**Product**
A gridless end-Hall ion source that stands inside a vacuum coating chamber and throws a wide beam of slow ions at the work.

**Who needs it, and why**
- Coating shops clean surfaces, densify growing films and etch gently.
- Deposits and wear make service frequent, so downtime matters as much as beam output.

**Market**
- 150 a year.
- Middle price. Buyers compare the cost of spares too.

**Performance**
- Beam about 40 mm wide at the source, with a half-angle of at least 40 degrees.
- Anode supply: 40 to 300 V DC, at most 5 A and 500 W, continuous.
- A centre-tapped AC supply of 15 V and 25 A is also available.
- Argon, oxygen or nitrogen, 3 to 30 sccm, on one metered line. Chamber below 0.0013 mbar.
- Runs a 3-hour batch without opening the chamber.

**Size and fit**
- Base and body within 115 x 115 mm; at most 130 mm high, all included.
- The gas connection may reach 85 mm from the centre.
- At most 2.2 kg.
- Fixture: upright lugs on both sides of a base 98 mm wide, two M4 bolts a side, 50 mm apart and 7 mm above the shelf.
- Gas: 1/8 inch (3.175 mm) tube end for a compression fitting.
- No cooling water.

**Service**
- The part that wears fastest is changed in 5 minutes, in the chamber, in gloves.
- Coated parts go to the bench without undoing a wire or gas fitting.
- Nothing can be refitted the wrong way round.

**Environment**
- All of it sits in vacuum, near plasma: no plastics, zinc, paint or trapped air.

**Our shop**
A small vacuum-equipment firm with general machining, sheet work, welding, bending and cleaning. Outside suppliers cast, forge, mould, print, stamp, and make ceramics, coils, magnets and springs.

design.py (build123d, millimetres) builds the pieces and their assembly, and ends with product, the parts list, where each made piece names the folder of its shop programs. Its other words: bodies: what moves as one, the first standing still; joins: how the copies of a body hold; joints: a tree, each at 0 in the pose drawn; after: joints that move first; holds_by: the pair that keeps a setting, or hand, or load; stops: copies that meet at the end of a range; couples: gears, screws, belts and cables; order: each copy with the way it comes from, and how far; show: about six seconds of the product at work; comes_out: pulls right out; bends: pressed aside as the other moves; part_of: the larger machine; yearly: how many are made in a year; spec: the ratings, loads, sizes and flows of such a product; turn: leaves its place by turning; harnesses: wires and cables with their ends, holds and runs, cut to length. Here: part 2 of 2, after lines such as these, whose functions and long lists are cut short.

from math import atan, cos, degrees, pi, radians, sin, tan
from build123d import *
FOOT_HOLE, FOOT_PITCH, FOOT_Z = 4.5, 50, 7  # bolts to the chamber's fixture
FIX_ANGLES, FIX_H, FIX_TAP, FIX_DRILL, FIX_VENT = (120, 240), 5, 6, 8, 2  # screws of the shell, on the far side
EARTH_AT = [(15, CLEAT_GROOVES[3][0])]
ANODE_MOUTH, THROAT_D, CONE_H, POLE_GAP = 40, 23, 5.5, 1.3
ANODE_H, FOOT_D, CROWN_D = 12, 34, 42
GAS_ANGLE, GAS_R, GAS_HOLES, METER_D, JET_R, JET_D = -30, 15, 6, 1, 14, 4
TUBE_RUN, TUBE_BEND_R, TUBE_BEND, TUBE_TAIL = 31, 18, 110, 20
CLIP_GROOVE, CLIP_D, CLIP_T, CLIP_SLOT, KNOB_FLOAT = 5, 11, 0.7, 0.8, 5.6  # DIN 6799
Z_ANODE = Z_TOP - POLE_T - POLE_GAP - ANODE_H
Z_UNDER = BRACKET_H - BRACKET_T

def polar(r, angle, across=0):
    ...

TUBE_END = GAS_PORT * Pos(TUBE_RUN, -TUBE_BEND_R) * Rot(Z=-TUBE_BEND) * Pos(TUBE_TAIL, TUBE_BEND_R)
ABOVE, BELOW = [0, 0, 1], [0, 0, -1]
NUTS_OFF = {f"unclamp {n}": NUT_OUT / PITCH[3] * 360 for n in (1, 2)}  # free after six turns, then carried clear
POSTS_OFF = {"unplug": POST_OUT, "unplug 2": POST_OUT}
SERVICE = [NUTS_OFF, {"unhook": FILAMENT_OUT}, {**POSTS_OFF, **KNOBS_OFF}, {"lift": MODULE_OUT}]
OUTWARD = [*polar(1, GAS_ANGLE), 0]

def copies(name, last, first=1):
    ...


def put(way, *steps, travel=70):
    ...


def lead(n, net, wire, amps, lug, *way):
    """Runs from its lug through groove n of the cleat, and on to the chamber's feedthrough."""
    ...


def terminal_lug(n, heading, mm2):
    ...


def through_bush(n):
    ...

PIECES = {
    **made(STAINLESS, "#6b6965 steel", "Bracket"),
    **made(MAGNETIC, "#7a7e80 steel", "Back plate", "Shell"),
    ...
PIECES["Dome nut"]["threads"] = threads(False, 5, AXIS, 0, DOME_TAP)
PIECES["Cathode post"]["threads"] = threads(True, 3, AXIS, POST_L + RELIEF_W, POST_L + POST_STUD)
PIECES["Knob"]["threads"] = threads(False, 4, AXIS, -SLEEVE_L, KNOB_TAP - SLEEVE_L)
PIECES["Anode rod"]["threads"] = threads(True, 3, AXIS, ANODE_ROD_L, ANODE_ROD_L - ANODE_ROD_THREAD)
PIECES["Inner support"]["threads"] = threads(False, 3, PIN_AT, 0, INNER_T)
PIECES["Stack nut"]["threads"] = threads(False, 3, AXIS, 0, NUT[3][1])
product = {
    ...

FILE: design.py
    "stops": [
        *[{"joint": name, "at": 0, "between": [f"Cathode post-{n}", f"Cathode rod-{n}"]} for n, name in enumerate(POSTS_OFF, 1)],
        *[{"joint": name, "at": 0, "between": [f"Filament nut-{n}", f"Filament washer-{n}"]} for n, name in enumerate(NUTS_OFF, 1)],
        {"joint": "unhook", "at": 0, "between": ["Filament-1", "Cathode post-1"]},
        {"joint": "lift", "at": 0, "between": ["Front plate-1", "Shell-1"]},
        *[{"joint": f"unscrew {n}.slide", "at": end, "between": [f"{piece}-{n}", "Front plate-1"]}
          for n in (1, 2) for end, piece in ((0, "Knob"), (KNOB_FLOAT, "Knob clip"))]],
    # The leads go on to the chamber's feedthrough; fuse, current limit, interlock and gas valve are in the supplies
    "harnesses": [  # nickel wire in heat-cleaned alumina braid, with unplated nickel lugs
        lead(0, "Filament A", "AWG12 nickel alumina white", 20, terminal_lug(0, -120, 4),
             116, [15, -32, 51], *through_bush(0), [-1, -22, 5], [-10, -9, 10]),
        lead(1, "Filament B", "AWG12 nickel alumina white", 20, terminal_lug(1, 60, 4),
             116, [-15, 32, 51], *through_bush(1), [-1, 22, 5], [-10, 9, 10]),
        lead(2, "Anode", "AWG18 nickel alumina white 600 V", 5, terminal_lug(2, -90, 1.5),
             114, [17, 0, 33], [28, -1, 34], *through_bush(2), [24, 1, 7]),
        lead(3, "PE", "AWG12 nickel alumina green-yellow", 20,
             {"on": "Bracket-1", "by": "ring M4 nickel", "mm2": 4, "at": [*EARTH_AT[0], Z_UNDER], "out": [-1, 0, 0], "row": BELOW}, 31)],
    "order": [  # threads in the anode stack get a boron nitride wash against seizing
        {"put": ["Back plate-1"]},
        *put(ABOVE, copies("Retainer rod", 2), copies("Rod nut", 2), "Magnet-1", copies("Standoff", 3)),
        {"group": "socket ring", "steps": [
            {"put": ["Small ring-1"]},
            *put(ABOVE, "Gas block-1", "Nozzle-1", "Nozzle keeper-1", copies("Block screw", 2), "Short bush-3", "Anode socket-1"),
            *put(BELOW, "Spacer-3", "Washer-3", "Terminal nut-3", "Lug nut-3")]},
        *put(ABOVE, "@socket ring", copies("Ring screw", 3), copies("Rod nut", 4, 3)),
        {"group": "cathode ring", "steps": [
            {"put": ["Large ring-1"]},
            *put(ABOVE, copies("Guide pin", 2), copies("Short bush", 2), copies("Cathode rod", 2)),
            *put(BELOW, copies("Spacer", 2), copies("Washer", 2), copies("Terminal nut", 2), copies("Lug nut", 2))]},
        *put(ABOVE, "@cathode ring", copies("Ring disc spring", 2), copies("Rod nut", 6, 5)),
        *put(BELOW, copies("Lead bush", 3), "Bracket-1", copies("Bracket screw", 4), "Lock washer-1", "Earth screw-1",
             "Lead cleat-1", copies("Washer", 8, 7), copies("Cleat screw", 2)),
        *put(ABOVE, "Shell-1"),
        *[{"put": [f"Shell screw-{n}"], "from": [*polar(1, angle), 0], "travel": 20} for n, angle in enumerate(FIX_ANGLES, 1)],
        *put(OUTWARD, "Gas tube-1"),
        *put(ABOVE, "Tube screw-1"),
        {"group": "anode", "steps": [
            {"put": ["Inner support-1"]},
            *put(BELOW, "Anode rod-1"),
            *put(ABOVE, "Anode nut-1", copies("Long bush", 3), copies("Washer", 6, 4), copies("Stack screw", 3),
                 "Anode-1", "Outer support-1"),
            *put(BELOW, copies("Anode screw", 3), ["Long bush-4", *copies("Spacer", 9, 7)], "Reflector-1",
                 copies("Spacer", 6, 4), "Manifold cover-1", "Enclosure floor-1", copies("Disc spring", 3), copies("Stack nut", 3))]},
        {"group": "module", "steps": [
            {"put": ["Front plate-1"]},
            *put(ABOVE, copies("Knob", 2)),
            *put([-1, 0, 0], copies("Knob clip", 2), travel=12),
            *put(BELOW, "Accessory screw-1"),
            *put(ABOVE, "Dome nut-1"),
            *put(BELOW, "Enclosure wall-1", "@anode", copies("Enclosure screw", 2))]},
        *put(ABOVE, "@module"),  # the knobs ride up as the module goes in, and are then screwed down
        *put(ABOVE, *copies("Cathode post", 2), "Filament-1", copies("Filament washer", 2), copies("Filament nut", 2))],
    "show": [
        *[{"move": move, "seconds": 0.7} for move in SERVICE],
        *[{"move": dict.fromkeys(move, 0), "seconds": 0.6} for move in reversed(SERVICE)],
        {"light": True, "seconds": 1}],
    "spec": {
        "mates": [["Gas tube-1", "tube 3.175", list(TUBE_END.position), [*polar(1, GAS_ANGLE - TUBE_BEND), 0]],
                  ["Bracket-1", f"holes {FOOT_PITCH}"]],
        "vacuum": [f"{name}-1" for name in PIECES], "mbar": 0.001,  # the whole source stands in the chamber
        "wetted": ["Gas tube-1", "Gas block-1", "Nozzle-1", "Enclosure floor-1", "Manifold cover-1",
                   "Reflector-1", "Anode-1", "Inner support-1", "Outer support-1", "Enclosure wall-1", "Front plate-1",
                   "Filament-1", *copies("Cathode post", 2)],
        "meets": ["Ar plasma", "O2 plasma", "N2 plasma"],
        "volts": 300, "watts": 500,  # the anode's; the filament has its own supply of 12 V and 240 W
        "grams": 1840,
        "hot": {"Filament-1": 2500, "Anode-1": 1000},  # the filament's hooks are cooled by the posts to about 700
        # in the cover the passage is shared between six metering holes, each narrower than this bore
        "flows": [{"of": "argon", "bar": 0.01, "bore": 1.5, "in": list((TUBE_END * Pos(X=-1)).position),
                   "out": [0, 0, Z_ANODE + ANODE_H - CONE_H]}]},
}
